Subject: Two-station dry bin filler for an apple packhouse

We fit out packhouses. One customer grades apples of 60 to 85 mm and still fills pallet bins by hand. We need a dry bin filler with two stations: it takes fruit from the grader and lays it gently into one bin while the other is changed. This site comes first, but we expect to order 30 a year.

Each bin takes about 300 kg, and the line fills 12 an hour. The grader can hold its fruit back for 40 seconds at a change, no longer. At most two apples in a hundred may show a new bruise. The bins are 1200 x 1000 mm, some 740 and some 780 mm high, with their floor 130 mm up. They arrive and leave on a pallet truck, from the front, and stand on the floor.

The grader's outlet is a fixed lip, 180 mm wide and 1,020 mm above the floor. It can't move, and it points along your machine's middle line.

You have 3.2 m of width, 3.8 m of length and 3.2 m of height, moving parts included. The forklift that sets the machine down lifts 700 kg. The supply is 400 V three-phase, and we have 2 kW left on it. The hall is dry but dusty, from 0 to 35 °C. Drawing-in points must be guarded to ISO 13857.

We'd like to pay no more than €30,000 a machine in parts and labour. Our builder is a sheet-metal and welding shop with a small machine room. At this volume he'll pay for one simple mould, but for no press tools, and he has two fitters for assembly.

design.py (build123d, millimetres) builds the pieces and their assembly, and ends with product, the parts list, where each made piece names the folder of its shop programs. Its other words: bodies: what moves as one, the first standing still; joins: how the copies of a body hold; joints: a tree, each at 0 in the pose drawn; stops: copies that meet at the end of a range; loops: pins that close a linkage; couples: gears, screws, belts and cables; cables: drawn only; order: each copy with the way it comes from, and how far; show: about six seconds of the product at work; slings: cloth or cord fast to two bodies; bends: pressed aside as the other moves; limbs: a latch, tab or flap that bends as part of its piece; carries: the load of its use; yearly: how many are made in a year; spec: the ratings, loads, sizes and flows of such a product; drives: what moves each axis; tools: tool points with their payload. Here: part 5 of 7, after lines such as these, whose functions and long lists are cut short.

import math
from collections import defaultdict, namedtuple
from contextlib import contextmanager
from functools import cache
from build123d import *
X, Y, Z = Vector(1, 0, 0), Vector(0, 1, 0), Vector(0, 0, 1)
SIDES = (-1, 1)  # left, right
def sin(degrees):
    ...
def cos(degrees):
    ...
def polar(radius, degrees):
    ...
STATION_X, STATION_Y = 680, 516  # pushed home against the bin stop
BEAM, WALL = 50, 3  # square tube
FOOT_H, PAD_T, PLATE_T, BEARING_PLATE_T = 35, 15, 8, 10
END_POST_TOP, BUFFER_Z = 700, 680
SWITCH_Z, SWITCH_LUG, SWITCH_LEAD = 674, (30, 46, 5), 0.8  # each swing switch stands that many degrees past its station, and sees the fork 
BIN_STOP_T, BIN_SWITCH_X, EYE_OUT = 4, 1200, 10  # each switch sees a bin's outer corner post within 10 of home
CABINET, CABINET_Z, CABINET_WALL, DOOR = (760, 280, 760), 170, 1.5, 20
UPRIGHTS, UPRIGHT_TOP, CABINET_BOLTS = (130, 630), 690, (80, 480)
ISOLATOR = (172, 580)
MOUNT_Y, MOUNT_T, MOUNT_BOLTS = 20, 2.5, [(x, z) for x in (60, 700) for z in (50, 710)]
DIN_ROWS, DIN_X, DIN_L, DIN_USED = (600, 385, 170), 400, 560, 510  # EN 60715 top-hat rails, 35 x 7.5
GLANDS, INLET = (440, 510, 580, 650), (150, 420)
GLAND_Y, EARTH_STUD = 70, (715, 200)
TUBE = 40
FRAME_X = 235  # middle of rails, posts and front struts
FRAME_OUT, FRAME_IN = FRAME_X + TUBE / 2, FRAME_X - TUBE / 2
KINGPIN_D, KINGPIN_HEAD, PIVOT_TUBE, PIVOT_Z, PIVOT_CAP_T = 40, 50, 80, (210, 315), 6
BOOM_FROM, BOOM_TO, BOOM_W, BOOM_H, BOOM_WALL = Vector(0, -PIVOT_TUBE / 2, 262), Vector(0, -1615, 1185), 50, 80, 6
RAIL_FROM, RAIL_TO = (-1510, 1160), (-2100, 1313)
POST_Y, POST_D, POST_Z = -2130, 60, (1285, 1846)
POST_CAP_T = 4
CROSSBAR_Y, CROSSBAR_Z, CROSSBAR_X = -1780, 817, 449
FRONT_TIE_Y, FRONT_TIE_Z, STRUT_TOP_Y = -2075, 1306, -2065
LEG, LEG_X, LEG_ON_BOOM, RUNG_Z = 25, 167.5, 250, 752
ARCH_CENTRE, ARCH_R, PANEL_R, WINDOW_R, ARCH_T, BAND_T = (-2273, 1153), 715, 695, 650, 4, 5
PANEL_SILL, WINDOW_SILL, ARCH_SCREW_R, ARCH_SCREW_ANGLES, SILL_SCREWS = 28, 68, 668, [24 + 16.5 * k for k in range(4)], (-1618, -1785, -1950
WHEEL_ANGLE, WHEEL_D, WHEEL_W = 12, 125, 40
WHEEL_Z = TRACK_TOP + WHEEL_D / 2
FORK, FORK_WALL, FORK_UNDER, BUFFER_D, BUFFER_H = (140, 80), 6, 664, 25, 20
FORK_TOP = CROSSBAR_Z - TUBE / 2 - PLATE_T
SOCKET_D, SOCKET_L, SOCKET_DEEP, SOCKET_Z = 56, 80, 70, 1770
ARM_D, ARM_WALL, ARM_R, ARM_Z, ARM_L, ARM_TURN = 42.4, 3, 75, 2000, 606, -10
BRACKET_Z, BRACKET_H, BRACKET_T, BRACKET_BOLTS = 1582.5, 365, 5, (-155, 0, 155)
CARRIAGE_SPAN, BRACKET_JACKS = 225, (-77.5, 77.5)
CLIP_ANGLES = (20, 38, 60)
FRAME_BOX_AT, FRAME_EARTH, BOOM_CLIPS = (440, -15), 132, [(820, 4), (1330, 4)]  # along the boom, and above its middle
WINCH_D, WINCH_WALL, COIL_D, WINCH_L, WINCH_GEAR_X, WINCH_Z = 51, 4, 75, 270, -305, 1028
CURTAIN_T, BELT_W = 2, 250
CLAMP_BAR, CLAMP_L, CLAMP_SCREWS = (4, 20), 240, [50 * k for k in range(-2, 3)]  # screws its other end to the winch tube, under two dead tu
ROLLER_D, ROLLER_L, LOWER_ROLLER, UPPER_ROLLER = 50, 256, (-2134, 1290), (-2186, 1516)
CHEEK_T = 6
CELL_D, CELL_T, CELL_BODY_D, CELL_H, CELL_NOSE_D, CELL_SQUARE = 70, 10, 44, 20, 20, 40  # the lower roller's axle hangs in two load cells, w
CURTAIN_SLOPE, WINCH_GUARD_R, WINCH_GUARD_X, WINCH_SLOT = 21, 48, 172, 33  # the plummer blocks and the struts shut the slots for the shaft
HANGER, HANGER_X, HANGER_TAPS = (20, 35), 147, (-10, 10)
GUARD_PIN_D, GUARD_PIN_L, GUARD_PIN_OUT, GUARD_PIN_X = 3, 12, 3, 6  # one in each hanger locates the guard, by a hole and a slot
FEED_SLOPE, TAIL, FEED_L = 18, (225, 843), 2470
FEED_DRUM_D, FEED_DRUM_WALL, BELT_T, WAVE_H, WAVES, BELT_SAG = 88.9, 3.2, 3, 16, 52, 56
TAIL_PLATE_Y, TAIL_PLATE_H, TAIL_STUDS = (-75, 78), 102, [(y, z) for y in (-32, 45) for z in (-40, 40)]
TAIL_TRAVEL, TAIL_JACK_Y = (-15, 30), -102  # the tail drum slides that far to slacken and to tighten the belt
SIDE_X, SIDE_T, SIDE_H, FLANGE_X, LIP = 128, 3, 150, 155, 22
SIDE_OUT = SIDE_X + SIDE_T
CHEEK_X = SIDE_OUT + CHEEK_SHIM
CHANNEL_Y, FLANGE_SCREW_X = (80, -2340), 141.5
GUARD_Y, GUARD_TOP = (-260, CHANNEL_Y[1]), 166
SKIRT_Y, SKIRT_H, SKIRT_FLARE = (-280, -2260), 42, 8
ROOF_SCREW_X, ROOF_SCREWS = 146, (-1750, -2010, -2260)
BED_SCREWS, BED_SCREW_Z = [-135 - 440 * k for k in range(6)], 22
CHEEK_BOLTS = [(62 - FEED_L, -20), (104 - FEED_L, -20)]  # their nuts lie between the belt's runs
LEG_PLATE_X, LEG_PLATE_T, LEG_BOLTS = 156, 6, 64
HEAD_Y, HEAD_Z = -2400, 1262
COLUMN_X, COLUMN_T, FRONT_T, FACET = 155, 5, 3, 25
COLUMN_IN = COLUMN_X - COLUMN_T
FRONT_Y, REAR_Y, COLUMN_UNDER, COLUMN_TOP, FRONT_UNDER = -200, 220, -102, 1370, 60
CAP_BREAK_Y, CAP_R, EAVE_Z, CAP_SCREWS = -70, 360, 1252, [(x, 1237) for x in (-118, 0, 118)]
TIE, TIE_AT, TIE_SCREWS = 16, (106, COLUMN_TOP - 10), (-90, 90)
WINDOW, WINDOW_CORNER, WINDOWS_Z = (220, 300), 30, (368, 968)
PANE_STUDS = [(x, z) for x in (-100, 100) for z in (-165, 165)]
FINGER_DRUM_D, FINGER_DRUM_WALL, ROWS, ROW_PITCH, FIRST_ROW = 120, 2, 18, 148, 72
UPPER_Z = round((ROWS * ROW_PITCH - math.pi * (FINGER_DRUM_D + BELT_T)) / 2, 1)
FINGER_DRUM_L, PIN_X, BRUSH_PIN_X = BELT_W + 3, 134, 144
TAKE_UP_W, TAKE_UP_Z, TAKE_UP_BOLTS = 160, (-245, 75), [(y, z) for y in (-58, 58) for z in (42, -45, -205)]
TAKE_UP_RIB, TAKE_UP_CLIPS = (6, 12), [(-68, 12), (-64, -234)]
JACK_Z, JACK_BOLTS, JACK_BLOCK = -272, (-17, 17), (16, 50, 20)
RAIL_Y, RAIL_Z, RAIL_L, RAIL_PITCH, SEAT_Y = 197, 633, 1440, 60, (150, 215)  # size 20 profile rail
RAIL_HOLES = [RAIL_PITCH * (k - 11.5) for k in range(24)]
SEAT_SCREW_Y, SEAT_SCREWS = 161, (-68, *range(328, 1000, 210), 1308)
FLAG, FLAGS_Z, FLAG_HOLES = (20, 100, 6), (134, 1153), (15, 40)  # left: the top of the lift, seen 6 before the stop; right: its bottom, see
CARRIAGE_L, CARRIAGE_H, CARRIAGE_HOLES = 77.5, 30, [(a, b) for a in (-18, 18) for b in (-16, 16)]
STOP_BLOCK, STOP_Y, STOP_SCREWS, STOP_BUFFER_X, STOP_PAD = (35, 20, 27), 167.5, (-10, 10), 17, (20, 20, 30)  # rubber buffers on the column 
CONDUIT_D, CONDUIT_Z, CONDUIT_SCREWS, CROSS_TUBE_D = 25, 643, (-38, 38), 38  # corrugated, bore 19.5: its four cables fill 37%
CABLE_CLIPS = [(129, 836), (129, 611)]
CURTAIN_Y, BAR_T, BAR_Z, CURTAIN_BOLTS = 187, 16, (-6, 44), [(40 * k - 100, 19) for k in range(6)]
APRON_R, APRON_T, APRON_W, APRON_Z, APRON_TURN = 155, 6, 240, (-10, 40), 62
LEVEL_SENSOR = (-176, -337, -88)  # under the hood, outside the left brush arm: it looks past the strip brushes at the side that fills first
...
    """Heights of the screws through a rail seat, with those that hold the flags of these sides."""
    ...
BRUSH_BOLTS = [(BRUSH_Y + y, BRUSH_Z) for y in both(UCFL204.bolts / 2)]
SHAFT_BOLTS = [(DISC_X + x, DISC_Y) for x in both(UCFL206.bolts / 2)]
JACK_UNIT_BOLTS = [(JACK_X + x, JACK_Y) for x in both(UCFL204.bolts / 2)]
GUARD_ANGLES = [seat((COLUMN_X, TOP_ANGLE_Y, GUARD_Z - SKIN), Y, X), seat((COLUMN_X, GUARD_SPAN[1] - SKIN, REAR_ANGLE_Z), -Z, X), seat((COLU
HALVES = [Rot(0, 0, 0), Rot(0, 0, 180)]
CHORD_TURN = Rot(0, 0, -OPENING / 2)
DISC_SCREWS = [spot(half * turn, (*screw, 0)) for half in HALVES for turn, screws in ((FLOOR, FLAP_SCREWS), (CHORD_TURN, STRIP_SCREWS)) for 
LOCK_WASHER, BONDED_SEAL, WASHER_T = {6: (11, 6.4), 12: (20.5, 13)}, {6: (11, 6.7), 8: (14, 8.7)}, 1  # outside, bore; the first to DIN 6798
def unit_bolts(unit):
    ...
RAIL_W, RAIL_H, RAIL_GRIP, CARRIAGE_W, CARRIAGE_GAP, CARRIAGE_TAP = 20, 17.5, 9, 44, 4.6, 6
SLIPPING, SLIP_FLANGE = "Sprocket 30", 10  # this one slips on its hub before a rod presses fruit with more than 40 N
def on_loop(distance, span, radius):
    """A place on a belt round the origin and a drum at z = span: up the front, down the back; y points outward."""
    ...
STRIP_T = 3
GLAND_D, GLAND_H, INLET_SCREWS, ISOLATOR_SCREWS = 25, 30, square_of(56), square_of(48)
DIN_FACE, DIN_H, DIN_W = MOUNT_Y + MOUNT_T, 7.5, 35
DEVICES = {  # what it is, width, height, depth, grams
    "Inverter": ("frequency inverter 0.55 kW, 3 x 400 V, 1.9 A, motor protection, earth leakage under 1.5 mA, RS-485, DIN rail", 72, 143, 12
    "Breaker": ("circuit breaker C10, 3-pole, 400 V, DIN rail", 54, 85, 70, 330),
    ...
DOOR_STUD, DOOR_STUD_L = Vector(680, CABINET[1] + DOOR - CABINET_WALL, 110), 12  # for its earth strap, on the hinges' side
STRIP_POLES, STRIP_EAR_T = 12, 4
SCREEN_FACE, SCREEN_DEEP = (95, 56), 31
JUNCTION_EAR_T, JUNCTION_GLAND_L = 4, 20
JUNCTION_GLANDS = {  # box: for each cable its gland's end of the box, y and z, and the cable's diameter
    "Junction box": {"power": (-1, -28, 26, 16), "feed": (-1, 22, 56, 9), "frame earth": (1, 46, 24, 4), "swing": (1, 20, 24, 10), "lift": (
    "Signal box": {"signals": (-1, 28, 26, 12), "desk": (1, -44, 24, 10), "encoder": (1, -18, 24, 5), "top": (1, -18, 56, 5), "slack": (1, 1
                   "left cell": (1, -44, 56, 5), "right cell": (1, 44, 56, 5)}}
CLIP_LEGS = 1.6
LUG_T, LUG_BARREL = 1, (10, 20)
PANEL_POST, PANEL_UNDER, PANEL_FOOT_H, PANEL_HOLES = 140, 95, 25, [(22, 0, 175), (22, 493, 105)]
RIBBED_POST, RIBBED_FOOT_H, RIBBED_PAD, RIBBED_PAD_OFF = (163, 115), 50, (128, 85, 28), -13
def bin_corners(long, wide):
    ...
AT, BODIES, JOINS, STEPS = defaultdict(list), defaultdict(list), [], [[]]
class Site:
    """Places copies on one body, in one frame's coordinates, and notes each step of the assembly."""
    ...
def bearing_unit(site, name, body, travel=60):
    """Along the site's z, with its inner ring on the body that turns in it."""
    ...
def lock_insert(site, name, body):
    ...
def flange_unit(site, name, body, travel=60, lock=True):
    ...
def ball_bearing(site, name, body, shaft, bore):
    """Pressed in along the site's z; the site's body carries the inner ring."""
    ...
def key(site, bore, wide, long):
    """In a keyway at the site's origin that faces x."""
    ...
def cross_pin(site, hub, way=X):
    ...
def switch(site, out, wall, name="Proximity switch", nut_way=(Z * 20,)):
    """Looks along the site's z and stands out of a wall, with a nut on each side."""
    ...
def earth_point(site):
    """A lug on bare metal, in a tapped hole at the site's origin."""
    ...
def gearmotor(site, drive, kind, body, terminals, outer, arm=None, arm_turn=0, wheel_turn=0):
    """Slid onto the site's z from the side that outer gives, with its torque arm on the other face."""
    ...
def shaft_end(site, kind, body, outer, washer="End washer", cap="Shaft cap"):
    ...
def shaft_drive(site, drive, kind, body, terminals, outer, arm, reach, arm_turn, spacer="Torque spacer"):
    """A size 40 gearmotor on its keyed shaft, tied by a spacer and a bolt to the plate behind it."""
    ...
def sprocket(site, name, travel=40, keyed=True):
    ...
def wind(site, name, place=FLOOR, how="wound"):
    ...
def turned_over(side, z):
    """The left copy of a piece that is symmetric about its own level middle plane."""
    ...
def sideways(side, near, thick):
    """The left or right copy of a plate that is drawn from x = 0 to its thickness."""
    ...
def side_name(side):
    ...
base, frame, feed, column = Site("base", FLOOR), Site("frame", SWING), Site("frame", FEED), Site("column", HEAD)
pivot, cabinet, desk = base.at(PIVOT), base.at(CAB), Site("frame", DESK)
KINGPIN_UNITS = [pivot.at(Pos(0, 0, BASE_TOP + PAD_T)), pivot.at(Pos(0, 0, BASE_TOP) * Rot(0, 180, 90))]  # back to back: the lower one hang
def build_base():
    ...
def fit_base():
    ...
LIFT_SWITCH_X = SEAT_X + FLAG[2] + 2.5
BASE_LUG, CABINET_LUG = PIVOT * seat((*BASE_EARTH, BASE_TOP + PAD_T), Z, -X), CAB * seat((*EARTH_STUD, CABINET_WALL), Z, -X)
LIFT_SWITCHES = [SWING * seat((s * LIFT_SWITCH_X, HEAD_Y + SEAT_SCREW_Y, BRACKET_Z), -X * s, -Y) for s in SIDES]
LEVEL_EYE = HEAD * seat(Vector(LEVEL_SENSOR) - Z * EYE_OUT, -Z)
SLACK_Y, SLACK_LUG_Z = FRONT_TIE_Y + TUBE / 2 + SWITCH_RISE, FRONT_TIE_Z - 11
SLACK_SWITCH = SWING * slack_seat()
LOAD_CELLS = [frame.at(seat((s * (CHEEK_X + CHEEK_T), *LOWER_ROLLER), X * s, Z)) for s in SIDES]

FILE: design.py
def weld_frame():
    kingpin = frame.put("Kingpin", Pos(0, 0, KINGPIN_Z))
    cap = frame.put("Pivot cap", Pos(0, 0, PIVOT_Z[0] - PIVOT_CAP_T), travel=130, weld=[kingpin])
    tube = frame.member("Pivot tube", travel=130, weld=[cap])
    frame.put("Pivot cap", Pos(0, 0, PIVOT_Z[1]), weld=[tube, kingpin])
    boom = frame.member("Boom", way=-Y, weld=[tube])
    for place in FRAME_BOXES.values():
        Site("frame", place).put("Box plate", Pos(0, 0, -PLATE_T), weld=[boom])
    rear_tie = frame.member("Rear tie", way=-Y, weld=[boom])
    bar = frame.put("Leg bar", seat(LEG_FOOT - BOOM_UP * (TUBE / 2) - X * (LEG_X + LEG / 2), BOOM_UP, X), BOOM_UP, weld=[boom])
    rails, posts, struts, legs, cheeks = [], [], [], [], []
    for s in SIDES:
        side = frame.at(Pos(s * FRAME_X, 0, 0))
        end = frame.put("Rear tie end", seat((s * REAR_TIE_X, REAR_TIE_Y, BOOM_TO.Z), X * s, Y), X * s, weld=[rear_tie])
        rails.append(side.member("Side rail", way=X * s, weld=[end]))
        side.put("Tube end", seat((0, *RAIL_FROM), -RAIL_WAY, X), -RAIL_WAY, weld=rails[-1:])
        posts.append(side.member("Guide post", way=-Y, weld=rails[-1:]))
        lid = side.put("Guide post lid", Pos(0, POST_Y, POST_Z[1]), weld=posts[-1:])
        struts += [frame.member("Rear strut" if s > 0 else "Torque strut", Pos(s * STRUT_X, 0, 0), -Z, weld=[rear_tie]), side.member("Front strut", way=X * s, weld=rails[-1:])]
        side.sleeves("Post sleeve", posts[-1], [(s * TUBE / 2, GUIDE_BOLT_Y, BRACKET_Z + z) for z in BRACKET_BOLTS], -X * s)
        frame.sleeves("Strut sleeve", struts[-2], [WINCH_ON_STRUT + X * s * STRUT_X + STRUT_WAY * a + STRUT_BACK * (TUBE / 2) for a in both(UCP205.bolts / 2)], -STRUT_BACK)
        arch = frame.put("Arch", sideways(s, FRAME_OUT, ARCH_T), X * s, weld=rails[-1:])
        side.put("Arch band", Pos(0, *ARCH_CENTRE), -X * s, weld=[arch, posts[-1]])
        legs.append(frame.member("Leg", Pos(s * LEG_X, 0, 0), BOOM_UP, weld=[bar]))
        frame.put("Tube end", seat(LEG_FOOT - BOOM_UP * (TUBE / 2) + X * s * (LEG_X + LEG / 2), X * s, BOOM_UP), X * s, weld=[bar])
        feed.put("Leg plate", Pos(s * LEG_PLATE_X, LEG_Y, -SIDE_H / 2 - LEG_PLATE_T) * Rot(0, 0, 90 - 90 * s), weld=legs[-1:])
        if s < 0:
            frame.put("Lift spacer", seat(LIFT_EYE - X * (FRAME_IN - TUBE), -X), -X, 50, weld=struts[:1])
            frame.put("Chain lug", seat((CHAIN_X, CHAIN_FOOT[0] - LINK_H / 2, (CHAIN_FOOT[1] + CHAIN_FLOOR_Z + POST_Z[1] + POST_CAP_T) / 2), -Y, X), weld=[lid])
            Site("frame", SOCKET).put("Arm socket", Pos(0, 0, SOCKET_Z) * Rot(0, 0, 180), -X, weld=posts[-1:])
    frame.put("Rung", seat(RUNG_AT - X * (LEG_X - LEG / 2), BOOM_UP, X), -BOOM_WAY, weld=legs)
    crossbar = frame.member("Crossbar", way=-Z, weld=struts)
    front_tie = frame.put("Cross tie", Pos(-FRAME_IN, FRONT_TIE_Y, FRONT_TIE_Z), -Z, 50, weld=rails)
    frame.put("Switch lug", Pos(0, SLACK_Y - SWITCH_RISE + SWITCH_LUG[1] / 2, SLACK_LUG_Z), Y, weld=[front_tie])
    frame.put("Roller guard", way=-Y, weld=[front_tie])  # stitch welded, with its edges set from the roller's axis in the jig
    frame.put("Cross tie", Pos(-FRAME_IN, POST_Y, POST_Z[1] - TUBE / 2), -Y, weld=posts)
    for s in SIDES:
        frame.put("Crossbar end", seat((s * CROSSBAR_X, CROSSBAR_Y, CROSSBAR_Z), Vector(s, 0, 1), Y), weld=[crossbar])
        cheeks.append(frame.put("Cheek", sideways(s, CHEEK_X, CHEEK_T), -Y, weld=[front_tie]))
        frame.member("Guard hanger", Pos(s * HANGER_X, 0, 0), -Z, weld=[rear_tie])  # both are screwed to one setting bar while they are welded
        fork = frame.at(on_track(s * WHEEL_ANGLE))
        lid = fork.put("Fork lid", Pos(0, 0, FORK_TOP), -Z, weld=[crossbar])
        tube = fork.member("Wheel fork", Rot(0, 0, 90 - 90 * s), -Z, weld=[lid])
        for side in SIDES:
            fork.weld_nuts(10, [(x, side * (FORK[1] / 2 - FORK_WALL), WHEEL_Z) for x in FORK_BOLTS], -Y * side, tube, Z * -80)
    fork.put("Torque lug", seat((-SWING_ARM, LUG_Y - PLATE_T, WHEEL_Z), Y, X), -X, weld=[tube])
    frame.put("Nip guard", Pos(0, *UPPER_ROLLER), -Y, weld=cheeks)  # fillet welded from below, set from a bar that stands in for the upper roller's axle and keeps the cheeks apart


def fit_panels():
    """Each panel's lower edge is set down beside the rear tie, and its top is then swung home."""
    middle = Vector(0, *[sum(places) / len(places) for places in zip(*ARCH_SCREWS)])
    for s in SIDES:
        frame.put("Arch panel", sideways(s, FRAME_OUT - 3, 3), Z, 35)
        frame.then(-X * s * 44, Y * 700 + Z * 200)
        frame.swung((s * FRAME_OUT, RAIL_FROM[0], rail_z(RAIL_FROM[0], PANEL_SILL)), RAIL_WAY * s, 12)
        frame.buttons(5, 16, [(s * (FRAME_OUT + ARCH_T), *screw) for screw in ARCH_SCREWS], X * s)
        for screw in ARCH_SCREWS:
            frame.nuts(5, [(s * (FRAME_OUT - 3), *screw)], -X * s)
            frame.then((middle - Vector(0, *screw)) / 3, -X * s * 40)


def fit_wheels():
    for s, body, shaft in ((-1, "idle wheel", "Idle wheel shaft"), (1, "drive wheel", "Drive wheel shaft")):
        fork = frame.at(on_track(s * WHEEL_ANGLE))
        axle = fork.at(seat((0, 0, WHEEL_Z), Y, Z), body)
        wheel = axle.put("Wheel", way=-X, travel=WHEEL_D)
        axle.put(shaft, Pos(0, 0, WHEEL_SHAFT_Y), travel=130)
        cross_pin(axle.at(Pos(0, 0, WHEEL_PIN_Y)), wheel, -X)
        for side in SIDES:
            flange_unit(fork.at(seat((0, side * FORK[1] / 2, WHEEL_Z), Y * side, -X * side)), "UCFL204", body, travel=150)
        fork.put("Buffer", seat((s * FORK[0] / 2, 0, BUFFER_Z), X * s), X * s, 10)
    shaft_drive(fork.at(seat((0, SWING_GEAR_Y, WHEEL_Z), Y, Z)), "swing", "Swing", body, Y, 1, "Swing torque arm", SWING_ARM, -90)


def fit_winch():
    drum, gear = frame.at(Pos(WINCH), "winch"), frame.at(seat(WINCH + X * WINCH_GEAR_X, X, -Z))
    blocks = [frame.at(seat(WINCH + X * s * STRUT_X, X * s, -STRUT_WAY * s)) for s in SIDES]
    with frame.group("winch", STRUT_BACK, 120):
        shaft = drum.put("Winch shaft", seat((WINCH_SHAFT_X, 0, 0), -X, -Z))
        left = drum.put("Winch disc", seat((-WINCH_L / 2, 0, 0), X), X, 400, weld=[shaft])
        tube = drum.put("Winch tube", Pos(-WINCH_L / 2, 0, 0), X, 400, weld=[left])
        drum.put("Winch disc", seat((WINCH_L / 2, 0, 0), -X), X, weld=[shaft, tube])
        for site in blocks:
            bearing_unit(site, "UCP205", "winch", 200)
            lock_insert(site, "UCP205", "winch")
    for site in blocks:
        site.through_bolts(10, 65, unit_bolts(UCP205), Y, UCP205.flange + TUBE)
    drum.put("Winch sleeve", Pos(WINCH_GEAR_X + BOX_50.sleeve, 0, 0), -X, 150)
    key(gear.at(body="winch"), BOX_50.bore, 8, 50)
    gearmotor(gear, "lift", "Lift", "winch", Y, -1, "Lift torque arm")
    frame.washered_bolts("Lock washer", 12, 25, [LIFT_EYE + X * LIFT_ARM_X], -X)
    shaft_end(gear, "Lift", "winch", -1, "Encoder magnet", "Encoder")
    for body, centre, way, travel in zip(("lower roller", "upper roller"), ROLLERS, (-Y, (Z - Y).normalized()), (60, 85)):  # the upper one comes in over its guard's edge
        axis = frame.at(Pos(0, *centre))
        with frame.group(body, way, travel):
            roller = axis.at(body=body).put("Roller", seat((-ROLLER_L / 2, 0, 0), X))
            axle = axis.put("Roller axle", seat((-CHEEK_X, 0, 0), X), X, 2 * CHEEK_X)
            for s in SIDES:
                ball_bearing(axis.at(seat((s * (CHEEK_X - ROLLER_SHOULDER), 0, 0), X * s)), "6004", body, axle, roller)
        for s, cell in zip(SIDES, LOAD_CELLS):
            if centre == LOWER_ROLLER:
                cell.put("Load cell", travel=CHEEK_T + 4)
                cell.then(X * 100)
                cell.fasten("Cap screw", 5, 16, [(*screw, CELL_T) for screw in CELL_SCREWS], Z)
                cell.then(Z * 12, X * 100)
                cell.bolts(10, 40, [(0, 0, CELL_H)], Z)
            else:
                axis.bolts(10, 20, [(s * (CHEEK_X + CHEEK_T), 0, 0)], X * s)
    switch(Site("frame", SLACK_SWITCH), SLACK_LUG_Z - SLACK_SWITCH.position.Z, SWITCH_LUG[2], "Slack switch")


def build_conveyor():
    tail, head = feed.at(body="tail drum"), feed.at(Pos(0, -FEED_L, 0))
    bed = feed.put("Slider bed")
    for s in SIDES:
        feed.clinch_nuts([(s * (SIDE_X - SIDE_T), y, BED_SCREW_Z) for y in BED_SCREWS], -X * s, bed, Z * -40)
    feed.put("Feed belt", way=X, travel=BELT_W + 10)
    with feed.group("tail drum", X, 320):
        shaft = tail.put("Tail shaft", seat((TAIL_SHAFT_X, 0, 0), X, -Y))
        left = tail.put("Tail disc", seat((-BELT_W / 2, 0, 0), X), -X, weld=[shaft])
        tube = tail.put("Tail drum tube", Pos(-BELT_W / 2, 0, 0), -X, 320, weld=[left])
        tail.put("Tail disc", seat((BELT_W / 2, 0, 0), -X), X, 200, weld=[shaft, tube])
        tail.put("Lagging", seat((-BELT_W / 2, 0, 0), X), -X, 320, glue=[tube])
    with feed.group("head drum", X, 270):
        drum = head.at(body="head drum")
        tube = drum.put("Feed drum tube", Pos(-BELT_W / 2, 0, 0))
        hubs = [drum.put("Head hub", seat((s * (BELT_W / 2 - HEAD_HUB_L), 0, 0), X * s), X * s, 30, weld=[tube]) for s in SIDES]
        axle = head.put("Head axle", seat((-SIDE_X, 0, 0), X), X, 2 * SIDE_X)
        for s, hub in zip(SIDES, hubs):
            ball_bearing(head.at(seat((s * (SIDE_X - AXLE_SHOULDER), 0, 0), X * s)), "6004", "head drum", axle, hub)
    for s in SIDES:
        with feed.group(f"{side_name(s).lower()} channel", X * s, 160):
            channel = feed.put(f"{side_name(s)} conveyor side")
            feed.studs("Stud M6", [(s * SIDE_X, *stud) for stud in (*TAIL_STUDS, *TAIL_JACK_STUDS)], X * s, channel)
            feed.clinch_nuts([(s * SIDE_X, *bolt) for bolt in CHEEK_BOLTS], -X * s, channel)
            for up, screws in ((1, GUARD_SCREWS), (-1, UNDER_SCREWS)):
                feed.clinch_nuts([(s * FLANGE_SCREW_X, y, up * (SIDE_H / 2 - SIDE_T)) for y in screws], -Z * up, channel, Z * -up * LIP, X * s * 40)
        feed.buttons(6, 12, [(s * SIDE_OUT, y, BED_SCREW_Z) for y in BED_SCREWS], X * s)
        head.bolts(10, 20, [(s * SIDE_OUT, 0, 0)], X * s)
        feed.put("Tail plate", sideways(s, SIDE_OUT, BEARING_PLATE_T), X * s, 160)
        feed.nuts(6, feed.large_washers([(s * TAIL_X, *stud) for stud in TAIL_STUDS], X * s, 20), X * s)
        jack = s * (SIDE_OUT + JACK_BLOCK[0] / 2)
        feed.member("Jack block", Pos(jack, TAIL_JACK_Y, 0) * Rot(90, 0, 0), X * s, 30)
        feed.nuts(6, [(s * (SIDE_OUT + JACK_BLOCK[0]), *stud) for stud in TAIL_JACK_STUDS], X * s)
        feed.jack_screw(f"{side_name(s).lower()} tail", 80, (jack, TAIL_PLATE_Y[0], 0), (jack, TAIL_JACK_Y, 0), -Y)
        flange_unit(feed.at(seat((s * TAIL_X, 0, 0), X * s, Y * s)), "UCFL204", "tail drum", travel=150)


def dress_conveyor():
    for s in SIDES:
        for name, span, screws, up in (("Fruit guard", GUARD_Y, GUARD_SCREWS, 1), ("Skirt", SKIRT_Y, SKIRT_SCREWS, -1)):
            sheet = feed.put(name, Pos(0, sum(span) / 2, 0) * Rot(0, 0, 90 - 90 * s) * Pos(0, -sum(span) / 2, 0), Z * up, 20)
            if up > 0:
                feed.clinch_nuts([(s * ROOF_SCREW_X, y, GUARD_TOP - SKIN) for y in ROOF_SCREWS], -Z, sheet, X * s * 40)
            feed.buttons(6, 10, [(s * FLANGE_SCREW_X, y, up * (SIDE_H / 2 + SKIN)) for y in screws], Z * up)
        name = f"{side_name(s)} side strip"
        feed.put(name, seat((0, CHANNEL_Y[1], 0), Y, X * s), X * s, 25, snap=[f"{side_name(s)} conveyor side-1"])
    shaft_drive(feed.at(seat((FEED_GEAR_X, 0, 0), X, -Y)), "feed", "Feed", "tail drum", Y, 1, "Belt torque arm", BELT_ARM, 180, "Tail spacer")


def bolt_conveyor():
    with frame.group("ramp", -Y, 50):
        ramp = frame.put("Ramp", RAMP)
        frame.put("Ramp pad", RAMP, -Y, glue=[ramp])
    for s in SIDES:
        feed.put("Cheek shim", seat((s * SIDE_OUT, *CHEEK_BOLTS[0]), X * s, Y) * Pos(CHEEK_BOLT_SPAN / 2, 0, 0), travel=220)
        feed.bolts(6, 18, feed.large_washers([(s * (CHEEK_X + CHEEK_T), *bolt) for bolt in CHEEK_BOLTS], X * s), X * s, singly=True)
        for y in both(LEG_BOLTS / 2):
            beside_leg = Z * -50, Y * 3 * y, Z * -200
            faces = feed.large_washers([(s * FLANGE_SCREW_X, LEG_Y + y, -SIDE_H / 2 - LEG_PLATE_T)], -Z)
            feed.then(*beside_leg)
            feed.bolts(6, 16, faces, -Z)
            feed.then(*beside_leg)
        frame.buttons(4, 10, [(s * (CHEEK_X + CHEEK_T), *screw) for screw in RAMP_SCREWS], X * s)
    feed.put("Feed roof", travel=5)
    feed.then(Y * 90, Z * 500)  # out from under the cross tie, and up
    feed.buttons(6, 10, [(x, y, GUARD_TOP + SKIN) for x in both(ROOF_SCREW_X) for y in ROOF_SCREWS], Z)


JACK_WAY = Vector(DISC_X - JACK_X, DISC_Y - JACK_Y, 0).normalized()
FINGER_DRUMS = {"upper drum": seat((0, 0, UPPER_Z), X, -Z), "lower drum": seat((0, 0, 0), X, -BRUSH_WAY)}
BRUSH_AXIS = seat((0, BRUSH_Y, BRUSH_Z), X, BRUSH_WAY)
JACK_AXIS, DISC_AXIS = seat((JACK_X, JACK_Y, 0), Z, -JACK_WAY), seat((DISC_X, DISC_Y, 0), Z, JACK_WAY)


def build_column():
    sides = [column.put("Left column side", sideways(-1, COLUMN_IN, COLUMN_T))]
    bar = column.put("Curtain bar", Pos(-COLUMN_IN, CURTAIN_Y + CURTAIN_T + BAR_T / 2, sum(BAR_Z) / 2), X, weld=sides)
    sides.append(column.put("Right column side", sideways(1, COLUMN_IN, COLUMN_T), X, weld=[bar]))
    front = column.put("Column front", way=-Y, weld=sides)
    column.weld_nuts(6, [(x, FRONT_Y + FRONT_T, z) for x, z in CAP_SCREWS], Y, front)
    for z in WINDOWS_Z:
        column.studs("Stud", [(x, FRONT_Y, z + dz) for x, dz in PANE_STUDS], Y, front)
        column.put("Pane", seat((0, FRONT_Y + FRONT_T + SKIN, z), -Y, X), Y, 30)
        column.nuts(4, [(x, FRONT_Y + FRONT_T + SKIN, z + dz) for x, dz in PANE_STUDS], Y)
    hubs = {}
    with column.group("finger belt", Z, 1600):
        for body, place in FINGER_DRUMS.items():
            drum = column.at(place, body)
            with drum.group(body, Z, 280):
                tube = drum.put("Finger drum tube", seat((0, 0, -FINGER_DRUM_L / 2), X, Z))
                hubs[body] = [drum.put("Finger hub", seat((0, 0, s * (FINGER_DRUM_L / 2 - HUB_DISC)), Z * s, X), Z * s, 30, weld=[tube]) for s in SIDES]
        belt = wind(column, "Finger belt")  # slipped over both drums from the side while they stand close together
        for row in range(ROWS):
            place = on_loop(FIRST_ROW + row * ROW_PITCH, UPPER_Z, (FINGER_DRUM_D + BELT_T) / 2)
            column.at(place).put("Finger comb", Pos(0, FINGER_DRUM_D / 2 + BELT_T, 0), Y, 20, weld=[belt])
    for body, place in FINGER_DRUMS.items():
        drum = column.at(place, body)
        drum.put(body.replace("drum", "shaft").capitalize(), Pos(0, 0, FINGER_SHAFT_X), travel=400)
        cross_pin(drum.at(Pos(0, 0, PIN_X)), hubs[body][1], -X if body == "upper drum" else X)  # one pin: the other hub finds its own place
    for name, (s, z, way) in TAKE_UPS.items():
        mount, outside, jack = column.at(Pos(0, 0, z) * Rot(90 - 90 * way, 0, 0)), s * TAKE_UP_X, s * (COLUMN_X + JACK_BLOCK[0] / 2)
        with mount.group(f"{name} take-up", X * s, 160):
            slide = mount.put("Take-up plate", sideways(s, COLUMN_X, BEARING_PLATE_T))
            mount.put("Take-up rib", seat((outside + s * TAKE_UP_RIB[0] / 2, -MEMBERS["Take-up rib"].length / 2, sum(TAKE_UP_Z) / 2), Z, Y), X * s, weld=[slide])
        mount.bolts(6, 18, mount.large_washers([(outside, *bolt) for bolt in TAKE_UP_BOLTS], X * s), X * s)
        flange_unit(mount.at(seat((outside, 0, 0), X * s, Z * s * way)), "UCFL204", name.split()[0] + " drum", travel=150)
        mount.put("Jack block", Pos(jack, 0, JACK_Z) * MEMBERS["Jack block"].place, X * s, 30)
        mount.bolts(6, 25, [(s * (COLUMN_X + JACK_BLOCK[0]), y, JACK_Z) for y in JACK_BOLTS], X * s)
        mount.jack_screw(name, 50, (jack, 0, TAKE_UP_Z[0]), (jack, 0, JACK_Z), -Z)
    with column.group("apron", -Z, 250):
        apron = column.put("Apron")
        column.put("Apron pad", way=Vector(0, -1, 1).normalized(), glue=[apron])
    column.put("Cross tube", Pos(0.3 - COLUMN_X, 0, CONDUIT_Z), X, 2 * COLUMN_X)
    column.put("Cap tie", Pos(-COLUMN_IN, *TIE_AT))
    column.put("Cap strut", CAP_STRUT)
    for s in SIDES:
        flange = column.at(seat((s * COLUMN_X, 0, CONDUIT_Z), X * s, Y))
        flange.put("Conduit flange", travel=20)
        flange.put("Conduit grommet", Pos(0, 0, SKIN), travel=10)
        column.buttons(6, 10, [(s * (COLUMN_X + SKIN), 0, CONDUIT_Z + z) for z in CONDUIT_SCREWS], X * s)
        column.buttons(6, 16, [(s * COLUMN_X, *tie) for tie in TIES], X * s)
    column.put("Column cap", way=Vector(0, -1, 1).normalized())
    column.buttons(6, 10, [(x, FRONT_Y - SKIN, z) for x, z in CAP_SCREWS], -Y)
    column.buttons(6, 12, [(x, TIE_AT[0], COLUMN_TOP) for x in TIE_SCREWS], Z)
    column.put("Chain bracket", way=-X)
    column.buttons(6, 10, [(-COLUMN_X - 3, *screw) for screw in CHAIN_BRACKET_SCREWS], -X)


def fit_rails():
    for s, flag in zip(SIDES, FLAGS_Z):
        column.put("Rail seat", sideways(s, COLUMN_X, PLATE_T) * Pos(0, 0, RAIL_Z), X * s, 30)
        column.put("Switch flag", seat((s * SEAT_X, SEAT_SCREW_Y, flag), X * s, Y), X * s, 20)
        column.buttons(6, 14, [(s * SEAT_X, SEAT_SCREW_Y, z) for z in seat_screws() if z not in FLAG_SCREWS[s]], X * s)
        column.buttons(6, 20, [(s * (SEAT_X + FLAG[2]), SEAT_SCREW_Y, z) for z in FLAG_SCREWS[s]], X * s)
        rail = column.at(Pos(s * SEAT_X, RAIL_Y, RAIL_Z) * Rot(0, 0, 90 - 90 * s))
        rail.put("Rail", way=X, travel=30)
        rail.fasten("Cap screw", 5, 16, [(RAIL_GRIP, 0, z) for z in RAIL_HOLES], X)
        for z in CARRIAGES[::-1]:
            rail.at(body="frame").put("Carriage", Pos(0, 0, z - HEAD_Z - RAIL_Z), -Z, 600)
        for z, way in zip(LIFT_STOPS, (Z, -Z)):
            stop = column.at(seat((s * SEAT_X, STOP_Y, z), way, X * s))
            stop.put("Lift stop", way=X, travel=30)
            stop.bolts(8, 35, [(STOP_BLOCK[2], y, 0) for y in STOP_SCREWS], X)
            stop.put("Buffer", Pos(STOP_BUFFER_X, 0, STOP_BLOCK[1] / 2), travel=10)
            stop.then(X * 50)


DISC_UNITS = [column.at(Pos(DISC_X, DISC_Y, z) * Rot(0, 0, 180)) for z in (FOOT_FLANGE_Z + ARM_T, SHELF_Z)]


def fit_drive_bracket():
    with column.group("drive bracket", X):
        bracket = column.put("Drive bracket")
        column.weld_nuts(10, [(COLUMN_X, 0, z) for z in both(UCFL204.bolts / 2)], -X, bracket)
        column.weld_nuts(14, [(*bolt, FOOT_FLANGE_Z) for bolt in SHAFT_BOLTS], -Z, bracket)
        arm = column.put("Right brush arm", Pos(COLUMN_X, 0, 0), -Y, weld=[bracket])
        column.weld_nuts(10, [(COLUMN_X, *bolt) for bolt in BRUSH_BOLTS], -X, arm)
        with column.group("shelf", X, 250):
            shelf = column.put("Bearing shelf", Pos(0, 0, SHELF_Z - ARM_T), weld=[bracket])
            for size, bolts in ((14, SHAFT_BOLTS), (10, JACK_UNIT_BOLTS)):
                column.weld_nuts(size, [(*bolt, SHELF_Z - ARM_T) for bolt in bolts], -Z, shelf)
    column.bolts(6, 12, [(WEB_X, *bolt) for bolt in WEB_BOLTS], X)
    column.put("Sensor grommet", Pos(*LEVEL_ENTRY, SHELF_Z), travel=15)
    flange_unit(column.at(seat((WEB_X, 0, 0), X, -Z)), "UCFL204", "lower drum", travel=80)
    for site in DISC_UNITS:
        flange_unit(site, "UCFL206", "sheets", lock=False)


def fit_brush():
    brush, lower, case = column.at(BRUSH_AXIS, "brush"), column.at(FINGER_DRUMS["lower drum"], "lower drum"), column.at(seat((CASE_X, 0, 0), X, BRUSH_WAY))
    with column.group("left brush arm", -X):
        arm = column.put("Left brush arm")
        column.weld_nuts(10, [(-COLUMN_X, *bolt) for bolt in BRUSH_BOLTS], X, arm)
        column.put("Sensor lug", Pos(LEVEL_SENSOR), -X, weld=[arm])
    column.bolts(6, 12, [(-WEB_X, *bolt) for bolt in BRUSH_ARM_BOLTS], -X)
    roller = column.at(body="brush").put("Roller brush", BRUSH_AXIS, -Z, 200)
    brush.put("Brush shaft", Pos(0, 0, BRUSH_SHAFT_X), travel=400)
    cross_pin(brush.at(Pos(0, 0, BRUSH_PIN_X)), roller)
    for s in SIDES:
        flange_unit(column.at(seat((s * WEB_X, BRUSH_Y, BRUSH_Z), X * s, Y * s)), "UCFL204", "brush", travel=80)
    switch(Site("column", LEVEL_EYE), EYE_OUT, ARM_T, "Level sensor")
    with case.group("case back", Z, 40):
        back = case.put("Case back")
        for x in CASE_BOLTS:
            case.put("Case spacer", seat((x, 0, 0), X, -Z), -Z, weld=[back])
    sprockets = [sprocket(site.at(Pos(0, 0, SPROCKET_X)), name) for site, name in ((brush, "Keyed sprocket 26"), (lower, "Sprocket 15"))]
    CHAIN_DRIVES["brush"] = "lower drum", sprockets, wind(column, "Brush chain", seat((SPROCKET_X, 0, 0), X, BRUSH_WAY))
    with case.group("case", Z, 40):
        face = case.put("Case face", Pos(0, 0, SKIN + CASE_DEEP))
        case.put("Case band", Pos(0, 0, SKIN), -Z, weld=[face])
        for x in CASE_BOLTS:
            case.put("Case spacer", seat((x, 0, SKIN + CASE_DEEP), X, -Z), -Z, weld=[face])
    case.bolts(6, 75, [(x, 0, 2 * SKIN + CASE_DEEP) for x in CASE_BOLTS], Z)


CHAIN_DRIVES = {}  # follower: its driver, the two sprockets, the chain

def fit_distributor():
    jack, hollow, inner = column.at(JACK_AXIS, "jack shaft"), column.at(DISC_AXIS, "sheets"), column.at(DISC_AXIS, "disc")
    jack_unit, gear = column.at(Pos(JACK_X, JACK_Y, SHELF_Z)), column.at(seat((JACK_X, JACK_Y, DISC_GEAR_Z), Z, -Y))
    column.put("Bracket stay", way=X, travel=150)
    column.bolts(6, 12, [(*STAY_BOLTS[0], SHELF_Z)], Z)
    column.washered_bolts("Lock washer", 6, 10, [(*bolt, FOOT_FLANGE_Z + ARM_T + STAY_T) for bolt in STAY_BOLTS], Z)
    with column.group("cover", -Z):
        cover = column.put("Cover disc", Pos(0, 0, FOOT_FLANGE_Z - COVER_T))
        column.studs("Cover stud", [(*bolt, FOOT_FLANGE_Z - COVER_T) for bolt in COVER_BOLTS], Z, cover)
    column.nuts(6, [(*bolt, FOOT_FLANGE_Z + ARM_T) for bolt in COVER_BOLTS], Z)
    with column.group("jack shaft", X):
        jack.put("Jack shaft", Pos(0, 0, JACK_FOOT))
        bearing_unit(jack_unit.at(Rot(0, 0, 180)), "UCFL204", "jack shaft", 300)
        lock_insert(jack_unit.at(Rot(0, 0, 180)), "UCFL204", "jack shaft")
        pinions = [sprocket(jack.at(Pos(0, 0, z)), name, 250) for z, name in ((SHEET_CHAIN_Z, SLIPPING), (DISC_CHAIN_Z, "Sprocket 15"))]
    jack_unit.bolts(10, 25, unit_bolts(UCFL204), Z)
    key(jack.at(Pos(0, 0, DISC_GEAR_Z)), BOX_40.bore, 6, 32)
    gearmotor(gear, "disc", "Disc", "jack shaft", Z, 1, wheel_turn=math.degrees(math.atan2(-JACK_WAY.X, JACK_WAY.Y)))
    gear.bolts(6, 16, [(*p, -BOX_40.face - ARM_T) for p in bolt_circle(BOX_40)], -Z)
    shaft_end(gear, "Disc", "jack shaft", 1)
    with column.group("sheets", -Z, 400):
        shaft = hollow.put("Hollow shaft", Pos(0, 0, HOLLOW_FOOT))
        hub = hollow.put("Sheet hub", Pos(0, 0, HOLLOW_FOOT), -Z, weld=[shaft])
        hollow.put("Bush", Pos(0, 0, HOLLOW_TOP), Z, 20, press=[shaft])
        hollow.put("Bush", Pos(0, 0, HOLLOW_FOOT) * Rot(180, 0, 0), -Z, 20, press=[shaft])
        spokes = [hollow.at(Pos(0, 0, DISC_Z + ROD_Z) * Rot(0, 0, 360 / SHEETS * k)) for k in range(SHEETS)]
        for spoke in spokes:
            spoke.put("Sheet rod", Pos(SHEET_HUB_D / 2 - ROD_DEEP, 0, 0), X, 30, weld=[hub])
        for k, spoke in enumerate(spokes, 1):
            spoke.put("Rod sleeve", seat((SHEET_HUB_D / 2, 0, 0), X), X, 320)
            with spoke.group(f"sheet {k}", X, 320):  # the closed pocket slides on, and is shut in between the sleeve and the end washer
                spoke.put("Sector sheet", way=-Y, travel=30, sew=[spoke.put("Sheet pocket")])
            spoke.bolts(6, 12, spoke.large_washers([(SHEET_R[1], 0, 0)], X), X)
    for site in DISC_UNITS:
        lock_insert(site, "UCFL206", "sheets")
    wheels = [sprocket(hollow.at(Pos(0, 0, SHEET_CHAIN_Z)), "Sprocket 21", keyed=False)]
    disc = Site("disc", DISC)
    with column.group("disc", -Z, 480):
        floor = disc.put("Disc")
        disc.put("Rim", weld=[floor])
        hub = inner.put("Disc hub", Pos(0, 0, INNER_FOOT), weld=[floor])
        disc.put("Disc spider", weld=[floor, hub])
        disc.weld_nuts(6, DISC_SCREWS, Z, floor)
        inner.put("Inner shaft", Pos(0, 0, INNER_FOOT))
        cross_pin(inner.at(Pos(0, 0, DISC_Z + DISC_PIN_Z)), hub)
        pad = disc.put("Disc pad", travel=480, glue=[floor])
        disc.put("Cove", travel=480, glue=[pad])
        for half in HALVES:
            disc.put("Flap", half, -Z, 20)
            disc.put("Flap strip", half * Pos(*FLAP_SCREWS[1], -DISC_T - FLAP_T - FLAP_STRIP_T), -Z, 20)
            disc.at(half).bolts(6, 16, [(*screw, -DISC_T - FLAP_T - FLAP_STRIP_T) for screw in FLAP_SCREWS], -Z)
            chord = disc.at(half * CHORD_TURN)
            JOINS.append([*chord.step([chord.copy("Bristles"), chord.copy("Brush back")], -Z, 20), "crimp"])
            chord.bolts(6, 12, [(*screw, -DISC_T - STRIP_T) for screw in STRIP_SCREWS], -Z)
    wheels.append(sprocket(inner.at(Pos(0, 0, DISC_CHAIN_Z)), "Sprocket 38"))
    inner.put("End washer", Pos(0, 0, INNER_TOP), Z, 10)
    inner.washered_bolts("Lock washer", 6, 16, [(0, 0, INNER_TOP + 3)], Z)
    CHAIN_DRIVES["sheets"] = "jack shaft", [wheels[0], pinions[0]], wind(column, "Sheet chain", seat((JACK_X, JACK_Y, SHEET_CHAIN_Z), Z, JACK_WAY))
    CHAIN_DRIVES["jack shaft"] = "disc", [pinions[1], wheels[1]], wind(column, "Disc chain", seat((JACK_X, JACK_Y, DISC_CHAIN_Z), Z, JACK_WAY))
    shaft_drive(column.at(seat((FINGER_GEAR_X, 0, UPPER_Z), -X, -Z)), "fingers", "Belt", "upper drum", -Y, -1, "Belt torque arm", BELT_ARM, -90)


FRAME_BOXES = {name: SWING * seat(on_boom(*FRAME_BOX_AT, s * (BOOM_W / 2 + PLATE_T)), X * s, BOOM_WAY) for name, s in zip(JUNCTION_GLANDS, (1, -1))}
FRAME_LUG, HEAD_LUG, DOOR_LUG = FRAME_BOXES["Junction box"] * Pos(FRAME_EARTH, 0, 0) * Rot(0, 0, 45), HEAD * seat((COLUMN_X, *HEAD_EARTH), X, Y), CAB * seat(DOOR_STUD, -Y, -X)
FRAME_CLIPS = [*[seat((10 - FRAME_X, *on_arch(ARCH_R, angle)), Vector(0, *polar(1, angle)), X) for angle in CLIP_ANGLES], *[seat(on_boom(*screw, BOOM_W / 2), X, -BOOM_UP) for screw in BOOM_CLIPS]]


def clip(site, name="Clip"):
    site.put(name, travel=20)
    site.buttons(5, 8, [(0, 0, CLIP_LEGS)], Z)


def fit_brackets():
    for y, z in TAKE_UP_CLIPS:
        clip(column.at(seat((-TAKE_UP_X, y, UPPER_Z + z), -X, -Y)))
    for screw in CABLE_CLIPS:
        clip(column.at(seat((COLUMN_X, *screw), X, -Y)), "Cable clip")
    for x, z in SENSOR_CLIPS:
        clip(column.at(seat((x, FRONT_Y, z), -Y, Z)), "Sensor clip")
    earth_point(Site("column", HEAD_LUG))
    for name, place in zip(("Guard angle", "Guard angle", "Front angle"), GUARD_ANGLES):
        column.at(place).put(name, way=X)
        column.at(place).buttons(5, 12, [(ANGLE_T, ANGLE_SCREW, z) for z in ANGLE_HOLES], X)


def fit_covers():
    with column.group("hood", -Y, 330):
        hood = column.put("Hood")
        column.put("Left hood cheek", Pos(HOOD_X[0], 0, 0), -X, weld=[hood])
        column.put("Right hood cheek", Pos(HOOD_X[1] - SKIN, 0, 0), X, weld=[hood])
    column.buttons(6, 10, [(*screw, HOOD_Z) for screw in HOOD_SCREWS], Z)
    with column.group("guard", X, 350):
        shell = column.put("Guard shell")
        for x, y, grommet in GUARD_ENTRIES:
            column.put(grommet, Pos(x, y, GUARD_Z), travel=10)
        column.put("Guard back", Pos(0, GUARD_SPAN[1] - SKIN, 0), Y, weld=[shell])
        column.put("Guard frame", Pos(0, GUARD_SPAN[0], 0), -Y, weld=[shell])
    column.buttons(5, 8, [(ANGLE_SCREW_X, TOP_ANGLE_Y + y, GUARD_Z) for y in ANGLE_HOLES], Z)
    column.buttons(5, 8, [(ANGLE_SCREW_X, GUARD_SPAN[1], REAR_ANGLE_Z + z) for z in ANGLE_HOLES], Y)
    with column.group("guard lid", -Y, 45):
        column.put("Guard lid", Pos(0, GUARD_SPAN[0], 0))
        collar = column.at(seat((MOTOR_HOLE[0], GUARD_SPAN[0] - SKIN, MOTOR_HOLE[1]), -Y, X))
        collar.put("Motor collar", travel=10)
        collar.buttons(4, 8, [(*screw, SKIN) for screw in COLLAR_SCREWS], Z)
        collar.nuts(4, [(*screw, -SKIN) for screw in COLLAR_SCREWS], -Z)
    column.buttons(5, 8, [(x, GUARD_SPAN[0] - SKIN, z) for x, z in (*LID_SCREWS, (ANGLE_SCREW_X, LID_SCREW_Z))], -Y)


def chain_pins():
    """The energy chain's pins in the swing frame's y and z, from the frame to the column."""
    pins, last = [Vector(CHAIN_FOOT)], Vector(HEAD_Y + CHAIN_HEAD[0], HEAD_Z + CHAIN_HEAD[1])
    for lean in CHAIN_LEAN:
        pins.append(pins[-1] + Vector(-sin(lean), cos(lean)) * LINK_PITCH)
    gap = last - pins[-1]
    return [*pins, pins[-1] + gap.normalized().rotate(Axis.Z, -math.degrees(math.acos(gap.length / 2 / LINK_PITCH))) * LINK_PITCH, last]


CHAIN_PINS = chain_pins()
LINK_ANGLES = [math.degrees(math.atan2((b - a).Y, (b - a).X)) % 360 for a, b in zip(CHAIN_PINS, CHAIN_PINS[1:])]


def hang_head():
    for s in SIDES:
        with frame.group(f"{side_name(s).lower()} guide", X * s, 80):
            bracket = frame.put("Guide bracket", Pos(0, 0, BRACKET_Z) * turned_over(s, 0))
            for z in both((BRACKET_H - STOP_PAD[1]) / 2):
                frame.put("Stop pad", seat((s * (BRACKET_X - STOP_PAD[0] / 2), HEAD_Y + STOP_Y - STOP_PAD[2] / 2, BRACKET_Z + z), Z, Y), -X * s, weld=[bracket])
            for z in CARRIAGES:
                frame.put("Carriage shim", seat((s * CARRIAGE_X, HEAD_Y + RAIL_Y, z), X * s, Z), -X * s)
        frame.through_bolts(8, 55, [(s * (FRAME_OUT + BRACKET_T), GUIDE_BOLT_Y, BRACKET_Z + z) for z in BRACKET_BOLTS], X * s, TUBE + BRACKET_T)
        frame.then(Y * 50, Z * 450)
        for z in BRACKET_JACKS:  # they set the bracket square to the rail
            frame.set_screw(6, 8, (s * FRAME_OUT, GUIDE_BOLT_Y, BRACKET_Z + z), X * s)
        frame.fasten("Cap screw", 5, 12, [(s * (BRACKET_X + BRACKET_T), HEAD_Y + RAIL_Y + b, z + a) for z in CARRIAGES for a, b in CARRIAGE_HOLES], X * s)
    for s, place in zip(SIDES, LIFT_SWITCHES):
        switch(Site("frame", place), BRACKET_X - LIFT_SWITCH_X, BRACKET_T, nut_way=[X * 30, Z * -150])
    drum, under_boom = frame.at(Pos(WINCH + Z * CLAMP_R), "winch"), (Y * 40, BOOM_WAY * -100)
    drum.put("Clamp bar", seat((-CLAMP_L / 2, 0, 0), -Y, X), Z, 15)
    drum.then(*under_boom)
    drum.fasten("Sunk screw", 5, 12, [(x, 0, CLAMP_BAR[0] / 2) for x in CLAMP_SCREWS], Z)
    drum.then(*under_boom)
    wind(frame, "Curtain")  # its punched end goes under the clamp bar before the screws do, and is wound on; the other end goes round the curtain bar, and its bead rests on the apron that clamps it
    for x, z in CURTAIN_BOLTS:
        column.bolts(6, 16, [(x, APRON_Y + APRON_T, z)], Y)
        column.then(Z * -80, Y * 50, X * -500)
    for site, name, pin, t in ((frame, "Chain foot", CHAIN_FOOT, ARM_T), (column, "Chain head", CHAIN_HEAD, 3)):
        site.put(name, Pos(CHAIN_X, *pin) * Rot(90, 0, 0), Y, 20)
        site.buttons(5, 12 - 2 * (t < ARM_T), [(CHAIN_X + x, pin[0] - LINK_H / 2 - t, pin[1] + CHAIN_SCREW_Z) for x in CHAIN_SCREWS], -Y)
    for k, (pin, angle) in enumerate(zip(CHAIN_PINS, LINK_ANGLES)):
        wind(frame.at(body=f"link {k + 1}"), "Chain link", Pos(CHAIN_X, pin.X, pin.Y) * Rot(angle, 0, 0), "opened")  # the chain comes with its links snapped together
    for name, place in FRAME_BOXES.items():
        Site("frame", place).put(name, travel=30)
        Site("frame", place).buttons(5, 10, [(x, 0, JUNCTION_EAR_T) for x in JUNCTION_EARS], Z, singly=True)
    earth_point(Site("frame", FRAME_LUG))
    for place in FRAME_CLIPS:
        clip(frame.at(place))


def guard_winch():
    site, under_boom = frame.at(WINCH_GUARD), (Y * 380, X * 700)
    for k, x in enumerate(both(HANGER_X), 1):
        site.put("Guard pin", Pos(x + GUARD_PIN_X, HANGER_Y, WINCH_GUARD_R - GUARD_PIN_OUT + GUARD_PIN_L / 2), -Z, 140, press=[f"Guard hanger-{k}"])
        site.then(*under_boom)
    with site.group("winch guard", -Z, GUARD_PIN_OUT + 0.3):
        guard = site.put("Winch guard")
        site.clinch_nuts([nut - Y * SKIN for nut in WINCH_NUTS], -Y, guard)
        for post in THROAT_POSTS:
            site.put("Clinch standoff", seat(post + Z * WINCH_GUARD_R, -Z), travel=25, press=[guard])
    site.then(Y * 215)
    faces = site.large_washers(HANGER_BOLTS, -Z)
    site.then(Z * -130, *under_boom)
    site.washered_bolts("Lock washer", 6, 16, faces, -Z, Z * -130, *under_boom)
    site.put("Winch cover", way=-Z, travel=110)
    site.then(*under_boom)
    for nut in WINCH_NUTS:
        site.buttons(6, 10, site.large_washers([nut + Y * SKIN], Y), Y)
    site.buttons(6, 10, site.large_washers([post + Z * (THROAT_Z - SKIN) for post in THROAT_POSTS], -Z), -Z)


DESK_SWITCHES = {**BUTTONS, "Mushroom": EMERGENCY_STOP}
DESK_LABELS = {name: int(name in (*LEGENDS, "Mushroom")) for name in DESK_SWITCHES}  # how thick a plate lies under each


def panel_seat(point):
    return seat((point[0], DESK_Y[0], point[1]), -Y, X)


def fit_desk():
    socket = Site("frame", SOCKET)
    socket.put("Arm grommet", seat((0, 0, SOCKET_Z), -Z), -Z, 15)
    socket.put("Operator arm", travel=SOCKET_DEEP + 5)
    for z in SOCKET_SCREWS:
        socket.set_screw(6, 6, (-ARM_D / 2, 0, SOCKET_Z + z), -X)
    with desk.group("operator box", -Z, SOCKET_DEEP + 10):
        shell = desk.put("Desk shell")
        desk.put("Arm socket", Pos(0, 0, -SKIN - SOCKET_L) * Rot(0, 0, 90), Y, weld=[shell])
        desk.put("Arm grommet", seat((0, 0, -SKIN - SOCKET_L), -Z), -Z, 15)
        for s in SIDES:
            desk.put("Desk cheek", sideways(s, DESK_X - SKIN, SKIN), X * s, weld=[shell])
        floor = desk.at(Pos(0, DESK_STRIP_Y, SKIN - DESK_H))
        floor.put("Desk terminals", way=Y, travel=60)
        floor.buttons(4, 12, [(x, 0, -SKIN) for x in DESK_STRIP_EARS], -Z)
        floor.nuts(4, [(x, 0, STRIP_EAR_T) for x in DESK_STRIP_EARS], Z)
        for name, point in DESK_SWITCHES.items():
            kind, panel = "Stop" if name == "Mushroom" else "Button", desk.at(panel_seat(point))
            label = DESK_LABELS[name]
            if label:
                panel.put("Stop label" if kind == "Stop" else "Legend plate", travel=10)
            panel.step([panel.copy(piece, Pos(0, 0, label)) for piece in (f"{kind} barrel", name)], Z, 20)
            panel.put(f"{kind} nut", Pos(0, 0, -SKIN - 5), -Z, 15)
            panel.put(f"{kind} contacts", Pos(0, 0, label), -Z, 10)
        panel = desk.at(panel_seat(SCREEN_AT))
        screen, glass = panel.step([panel.copy("Screen"), panel.copy("Screen glass")], Z, SCREEN_DEEP + 5)
        JOINS.append([glass, screen, "glue"])
        for half in HALVES:
            panel.put("Screen clamp", half, -Z, 100, snap=[screen])
    for z in SOCKET_SCREWS:
        desk.set_screw(6, 6, (0, ARM_D / 2, z - SKIN - SOCKET_L), Y)
    with desk.group("desk back", Y, 40):
        back = desk.put("Desk back")
        for s in SIDES:
            for lug in DESK_LUGS:
                desk.put("Desk lug", seat((s * (DESK_X - SKIN), *lug), Z, -X * s), -Y, 20, weld=[back])
    for s in SIDES:
        desk.buttons(5, 12, [(s * DESK_X, *lug) for lug in DESK_LUGS], X * s)


DEVICE_ROWS = [["Inverter"] * 5, ["Breaker", "Contactor", "Contactor", "Power supply", "Safety relay", "Brake relay", "Brake relay", "Controller"], ["Terminal row", "Terminal row", "Earth block"]]
DEVICE_AT = {}  # copy: its place in the cabinet


def fit_cabinet():
    cabinet.put("Cabinet", way=Y)
    cabinet.washered_bolts("Bonded seal", 8, 60, [(x, CABINET_WALL, z) for x in UPRIGHTS for z in CABINET_BOLTS], Y)
    cabinet.nuts(8, [(x, -BEAM, z) for x in UPRIGHTS for z in CABINET_BOLTS], -Y)
    earth = Site("base", CABINET_LUG)
    earth.washered_bolts("Bonded seal", 6, 12, [(0, 0, -CABINET_WALL)], -Z)
    for k, name in enumerate(("Lock washer M6", "Earth lug")):
        earth.put(name, Pos(0, 0, k * WASHER_T), travel=25)
        cabinet.then(Y * CABINET[1])
    earth.fasten("Nut", 6, 0, [(0, 0, WASHER_T + LUG_T)], Z, 25)
    cabinet.then(Y * CABINET[1])
    with cabinet.group("panel", Y, CABINET[1]):
        cabinet.weld_nuts(5, [(DIN_X + x, MOUNT_Y, z) for x in DIN_SCREWS for z in DIN_ROWS], -Y, cabinet.put("Mounting plate"))
        for z, names in zip(DIN_ROWS, DEVICE_ROWS):
            rail = cabinet.put("DIN rail", Pos(DIN_X, DIN_FACE, z), Y, 20)
            cabinet.buttons(5, 8, [(DIN_X + x, DIN_FACE + 1, z) for x in DIN_SCREWS], Y)
            x, gap = DIN_X - DIN_USED / 2, (DIN_USED - sum(DEVICES[name][1] for name in names)) / (len(names) - 1)
            for name in names:
                width = DEVICES[name][1]
                place = seat((x + width / 2, DIN_FACE + DIN_H, z), Y, -X)
                DEVICE_AT[cabinet.put(name, place, Y, 20, snap=[rail])] = place
                x += width + gap
    cabinet.nuts(8, [(x, DIN_FACE, z) for x, z in MOUNT_BOLTS], Y)
    for x in GLANDS:
        cabinet.put("Gland", seat((x, GLAND_Y, 0), -Z), -Z, 15)
        cabinet.put("Gland nut", Pos(x, GLAND_Y, CABINET_WALL), Z, 30)
        cabinet.then(Y * CABINET[1])
    isolator, inlet = cabinet.at(seat((0, *ISOLATOR), -X, Y)), cabinet.at(seat((CABINET[0], *INLET), X, Y))
    body = isolator.put("Isolator body", Pos(0, 0, -CABINET_WALL), -Z, 50)
    cabinet.then(Y * CABINET[1])
    isolator.put("Isolator plate", travel=25)
    isolator.buttons(4, 16, [(*screw, 6) for screw in ISOLATOR_SCREWS], Z)
    isolator.put("Isolator knob", travel=20, press=[body])
    inlet.put("Inlet", travel=30)
    inlet.buttons(4, 12, [(*screw, 5) for screw in INLET_SCREWS], Z)
    inlet.nuts(4, [(*screw, -CABINET_WALL) for screw in INLET_SCREWS], -Z)
    with cabinet.group("door", Y, 30):
        cabinet.put("Cabinet door")
        strap = Site("base", DOOR_LUG)
        for k, name in enumerate(("Lock washer M6", "Earth lug")):
            strap.put(name, Pos(0, 0, k * WASHER_T), travel=25)
        strap.nuts(6, [(0, 0, WASHER_T + LUG_T)], Z)


def set_bins():
    for name, s, post in (("Ribbed bin", -1, RIBBED_POST), ("Panel bin", 1, (PANEL_POST, PANEL_POST))):
        station = base.at(Pos(s * STATION_X, STATION_Y, 0), f"{side_name(s).lower()} bin")
        station.step([station.copy(name), *[station.copy(f"{name} foot", corner) for corner in bin_corners(*post)]], -Y, 1200)


with base.group("base"):
    build_base()
fit_base()
with frame.group("swing frame", Z, 200):
    weld_frame()
    fit_wheels()
for kingpin_unit in KINGPIN_UNITS:
    lock_insert(kingpin_unit, "UCF208", "frame")
frame.put("Kingpin washer", Pos(0, 0, KINGPIN_Z - 5), -Z, 5)
frame.washered_bolts("Lock washer", 12, 25, [(0, 0, KINGPIN_Z - 5)], -Z)
fit_winch()
fit_panels()
with feed.group("conveyor", Z, 38):
    build_conveyor()
    dress_conveyor()
frame.then(Y * 120, Z * 650)
bolt_conveyor()
with column.group("head", -Y, 300):
    build_column()
    fit_rails()
    fit_brackets()
    fit_drive_bracket()
    fit_brush()
    fit_distributor()
    fit_covers()
hang_head()
guard_winch()
fit_desk()
fit_cabinet()
set_bins()


# ---------------------------------------------------------------- the pieces: made

STEEL = "mild steel S235"
RED, GREY, ZINC = "#e01418 paint", "#45464b paint", "zinc steel"
MADE = {  # material and finish: pieces
    (STEEL, GREY): [
        "Front beam", "Tongue", "Spine", "Tie", "Side beam", "Track beam", "Pivot beam", "Rear beam", "Track post", "End post", "Upright", "Foot pad", "Pivot plate", "Post cap", "Post lid", "Beam end", "Bin stop",
        "Pivot tube", "Pivot cap", "Boom", "Rear tie", "Side rail", "Guide post", "Cross tie", "Crossbar", "Front strut", "Rear strut", "Torque strut", "Lift spacer", "Rear tie end", "Leg bar", "Leg", "Rung", "Wheel fork", "Fork lid", "Torque lug",
        "Guide post lid", "Tube end", "Crossbar end", "Chain lug", "Leg plate", "Arch", "Arch band", "Cheek", "Arm socket", "Track", "Swing stop", "Disc", "Disc hub",
        "Beam sleeve", "Post sleeve", "Strut sleeve", "Switch lug", "Box plate", "Disc spider", "Roller guard", "Nip guard", "Guard hanger", "Winch guard"],
    ("structural steel S355", GREY): ["Kingpin"],
    (STEEL, "#66666c paint"): ["Rim"],
    ("aluminium 5052-H32", "#16305c paint"): ["Apron"],
    (STEEL, RED): [
        "Left conveyor side", "Right conveyor side", "Fruit guard", "Skirt", "Left column side", "Right column side", "Column front", "Column cap", "Curtain bar", "Conduit flange", "Chain bracket",
        "Hood", "Left hood cheek", "Right hood cheek", "Guard shell", "Guard back", "Guard frame", "Guard lid", "Desk shell", "Desk cheek", "Desk back", "Desk lug"],
    (STEEL, ZINC): [
        "Nose guide", "Nose plate", "Nose spacer", "Side guide", "Kingpin washer", "Guide bracket", "Belt torque arm", "Swing torque arm", "Lift torque arm", "Torque spacer", "Tail spacer", "End washer", "Take-up plate", "Take-up rib", "Tail plate", "Jack block",
        "Cross tube", "Cap tie", "Cap strut", "Rail seat", "Lift stop", "Stop pad", "Switch flag", "Left brush arm", "Sensor lug", "Right brush arm", "Drive bracket", "Bracket stay", "Bearing shelf", "Guard angle", "Front angle", "Flap strip", "Mounting plate",
        "Case back", "Case face", "Case band", "Case spacer", "Winch tube", "Clamp bar", "Winch disc", "Winch sleeve", "Feed drum tube", "Tail drum tube", "Tail disc", "Head hub", "Finger drum tube", "Finger hub", "Roller"],
    ("structural steel S355", ZINC): ["Winch shaft", "Tail shaft"],
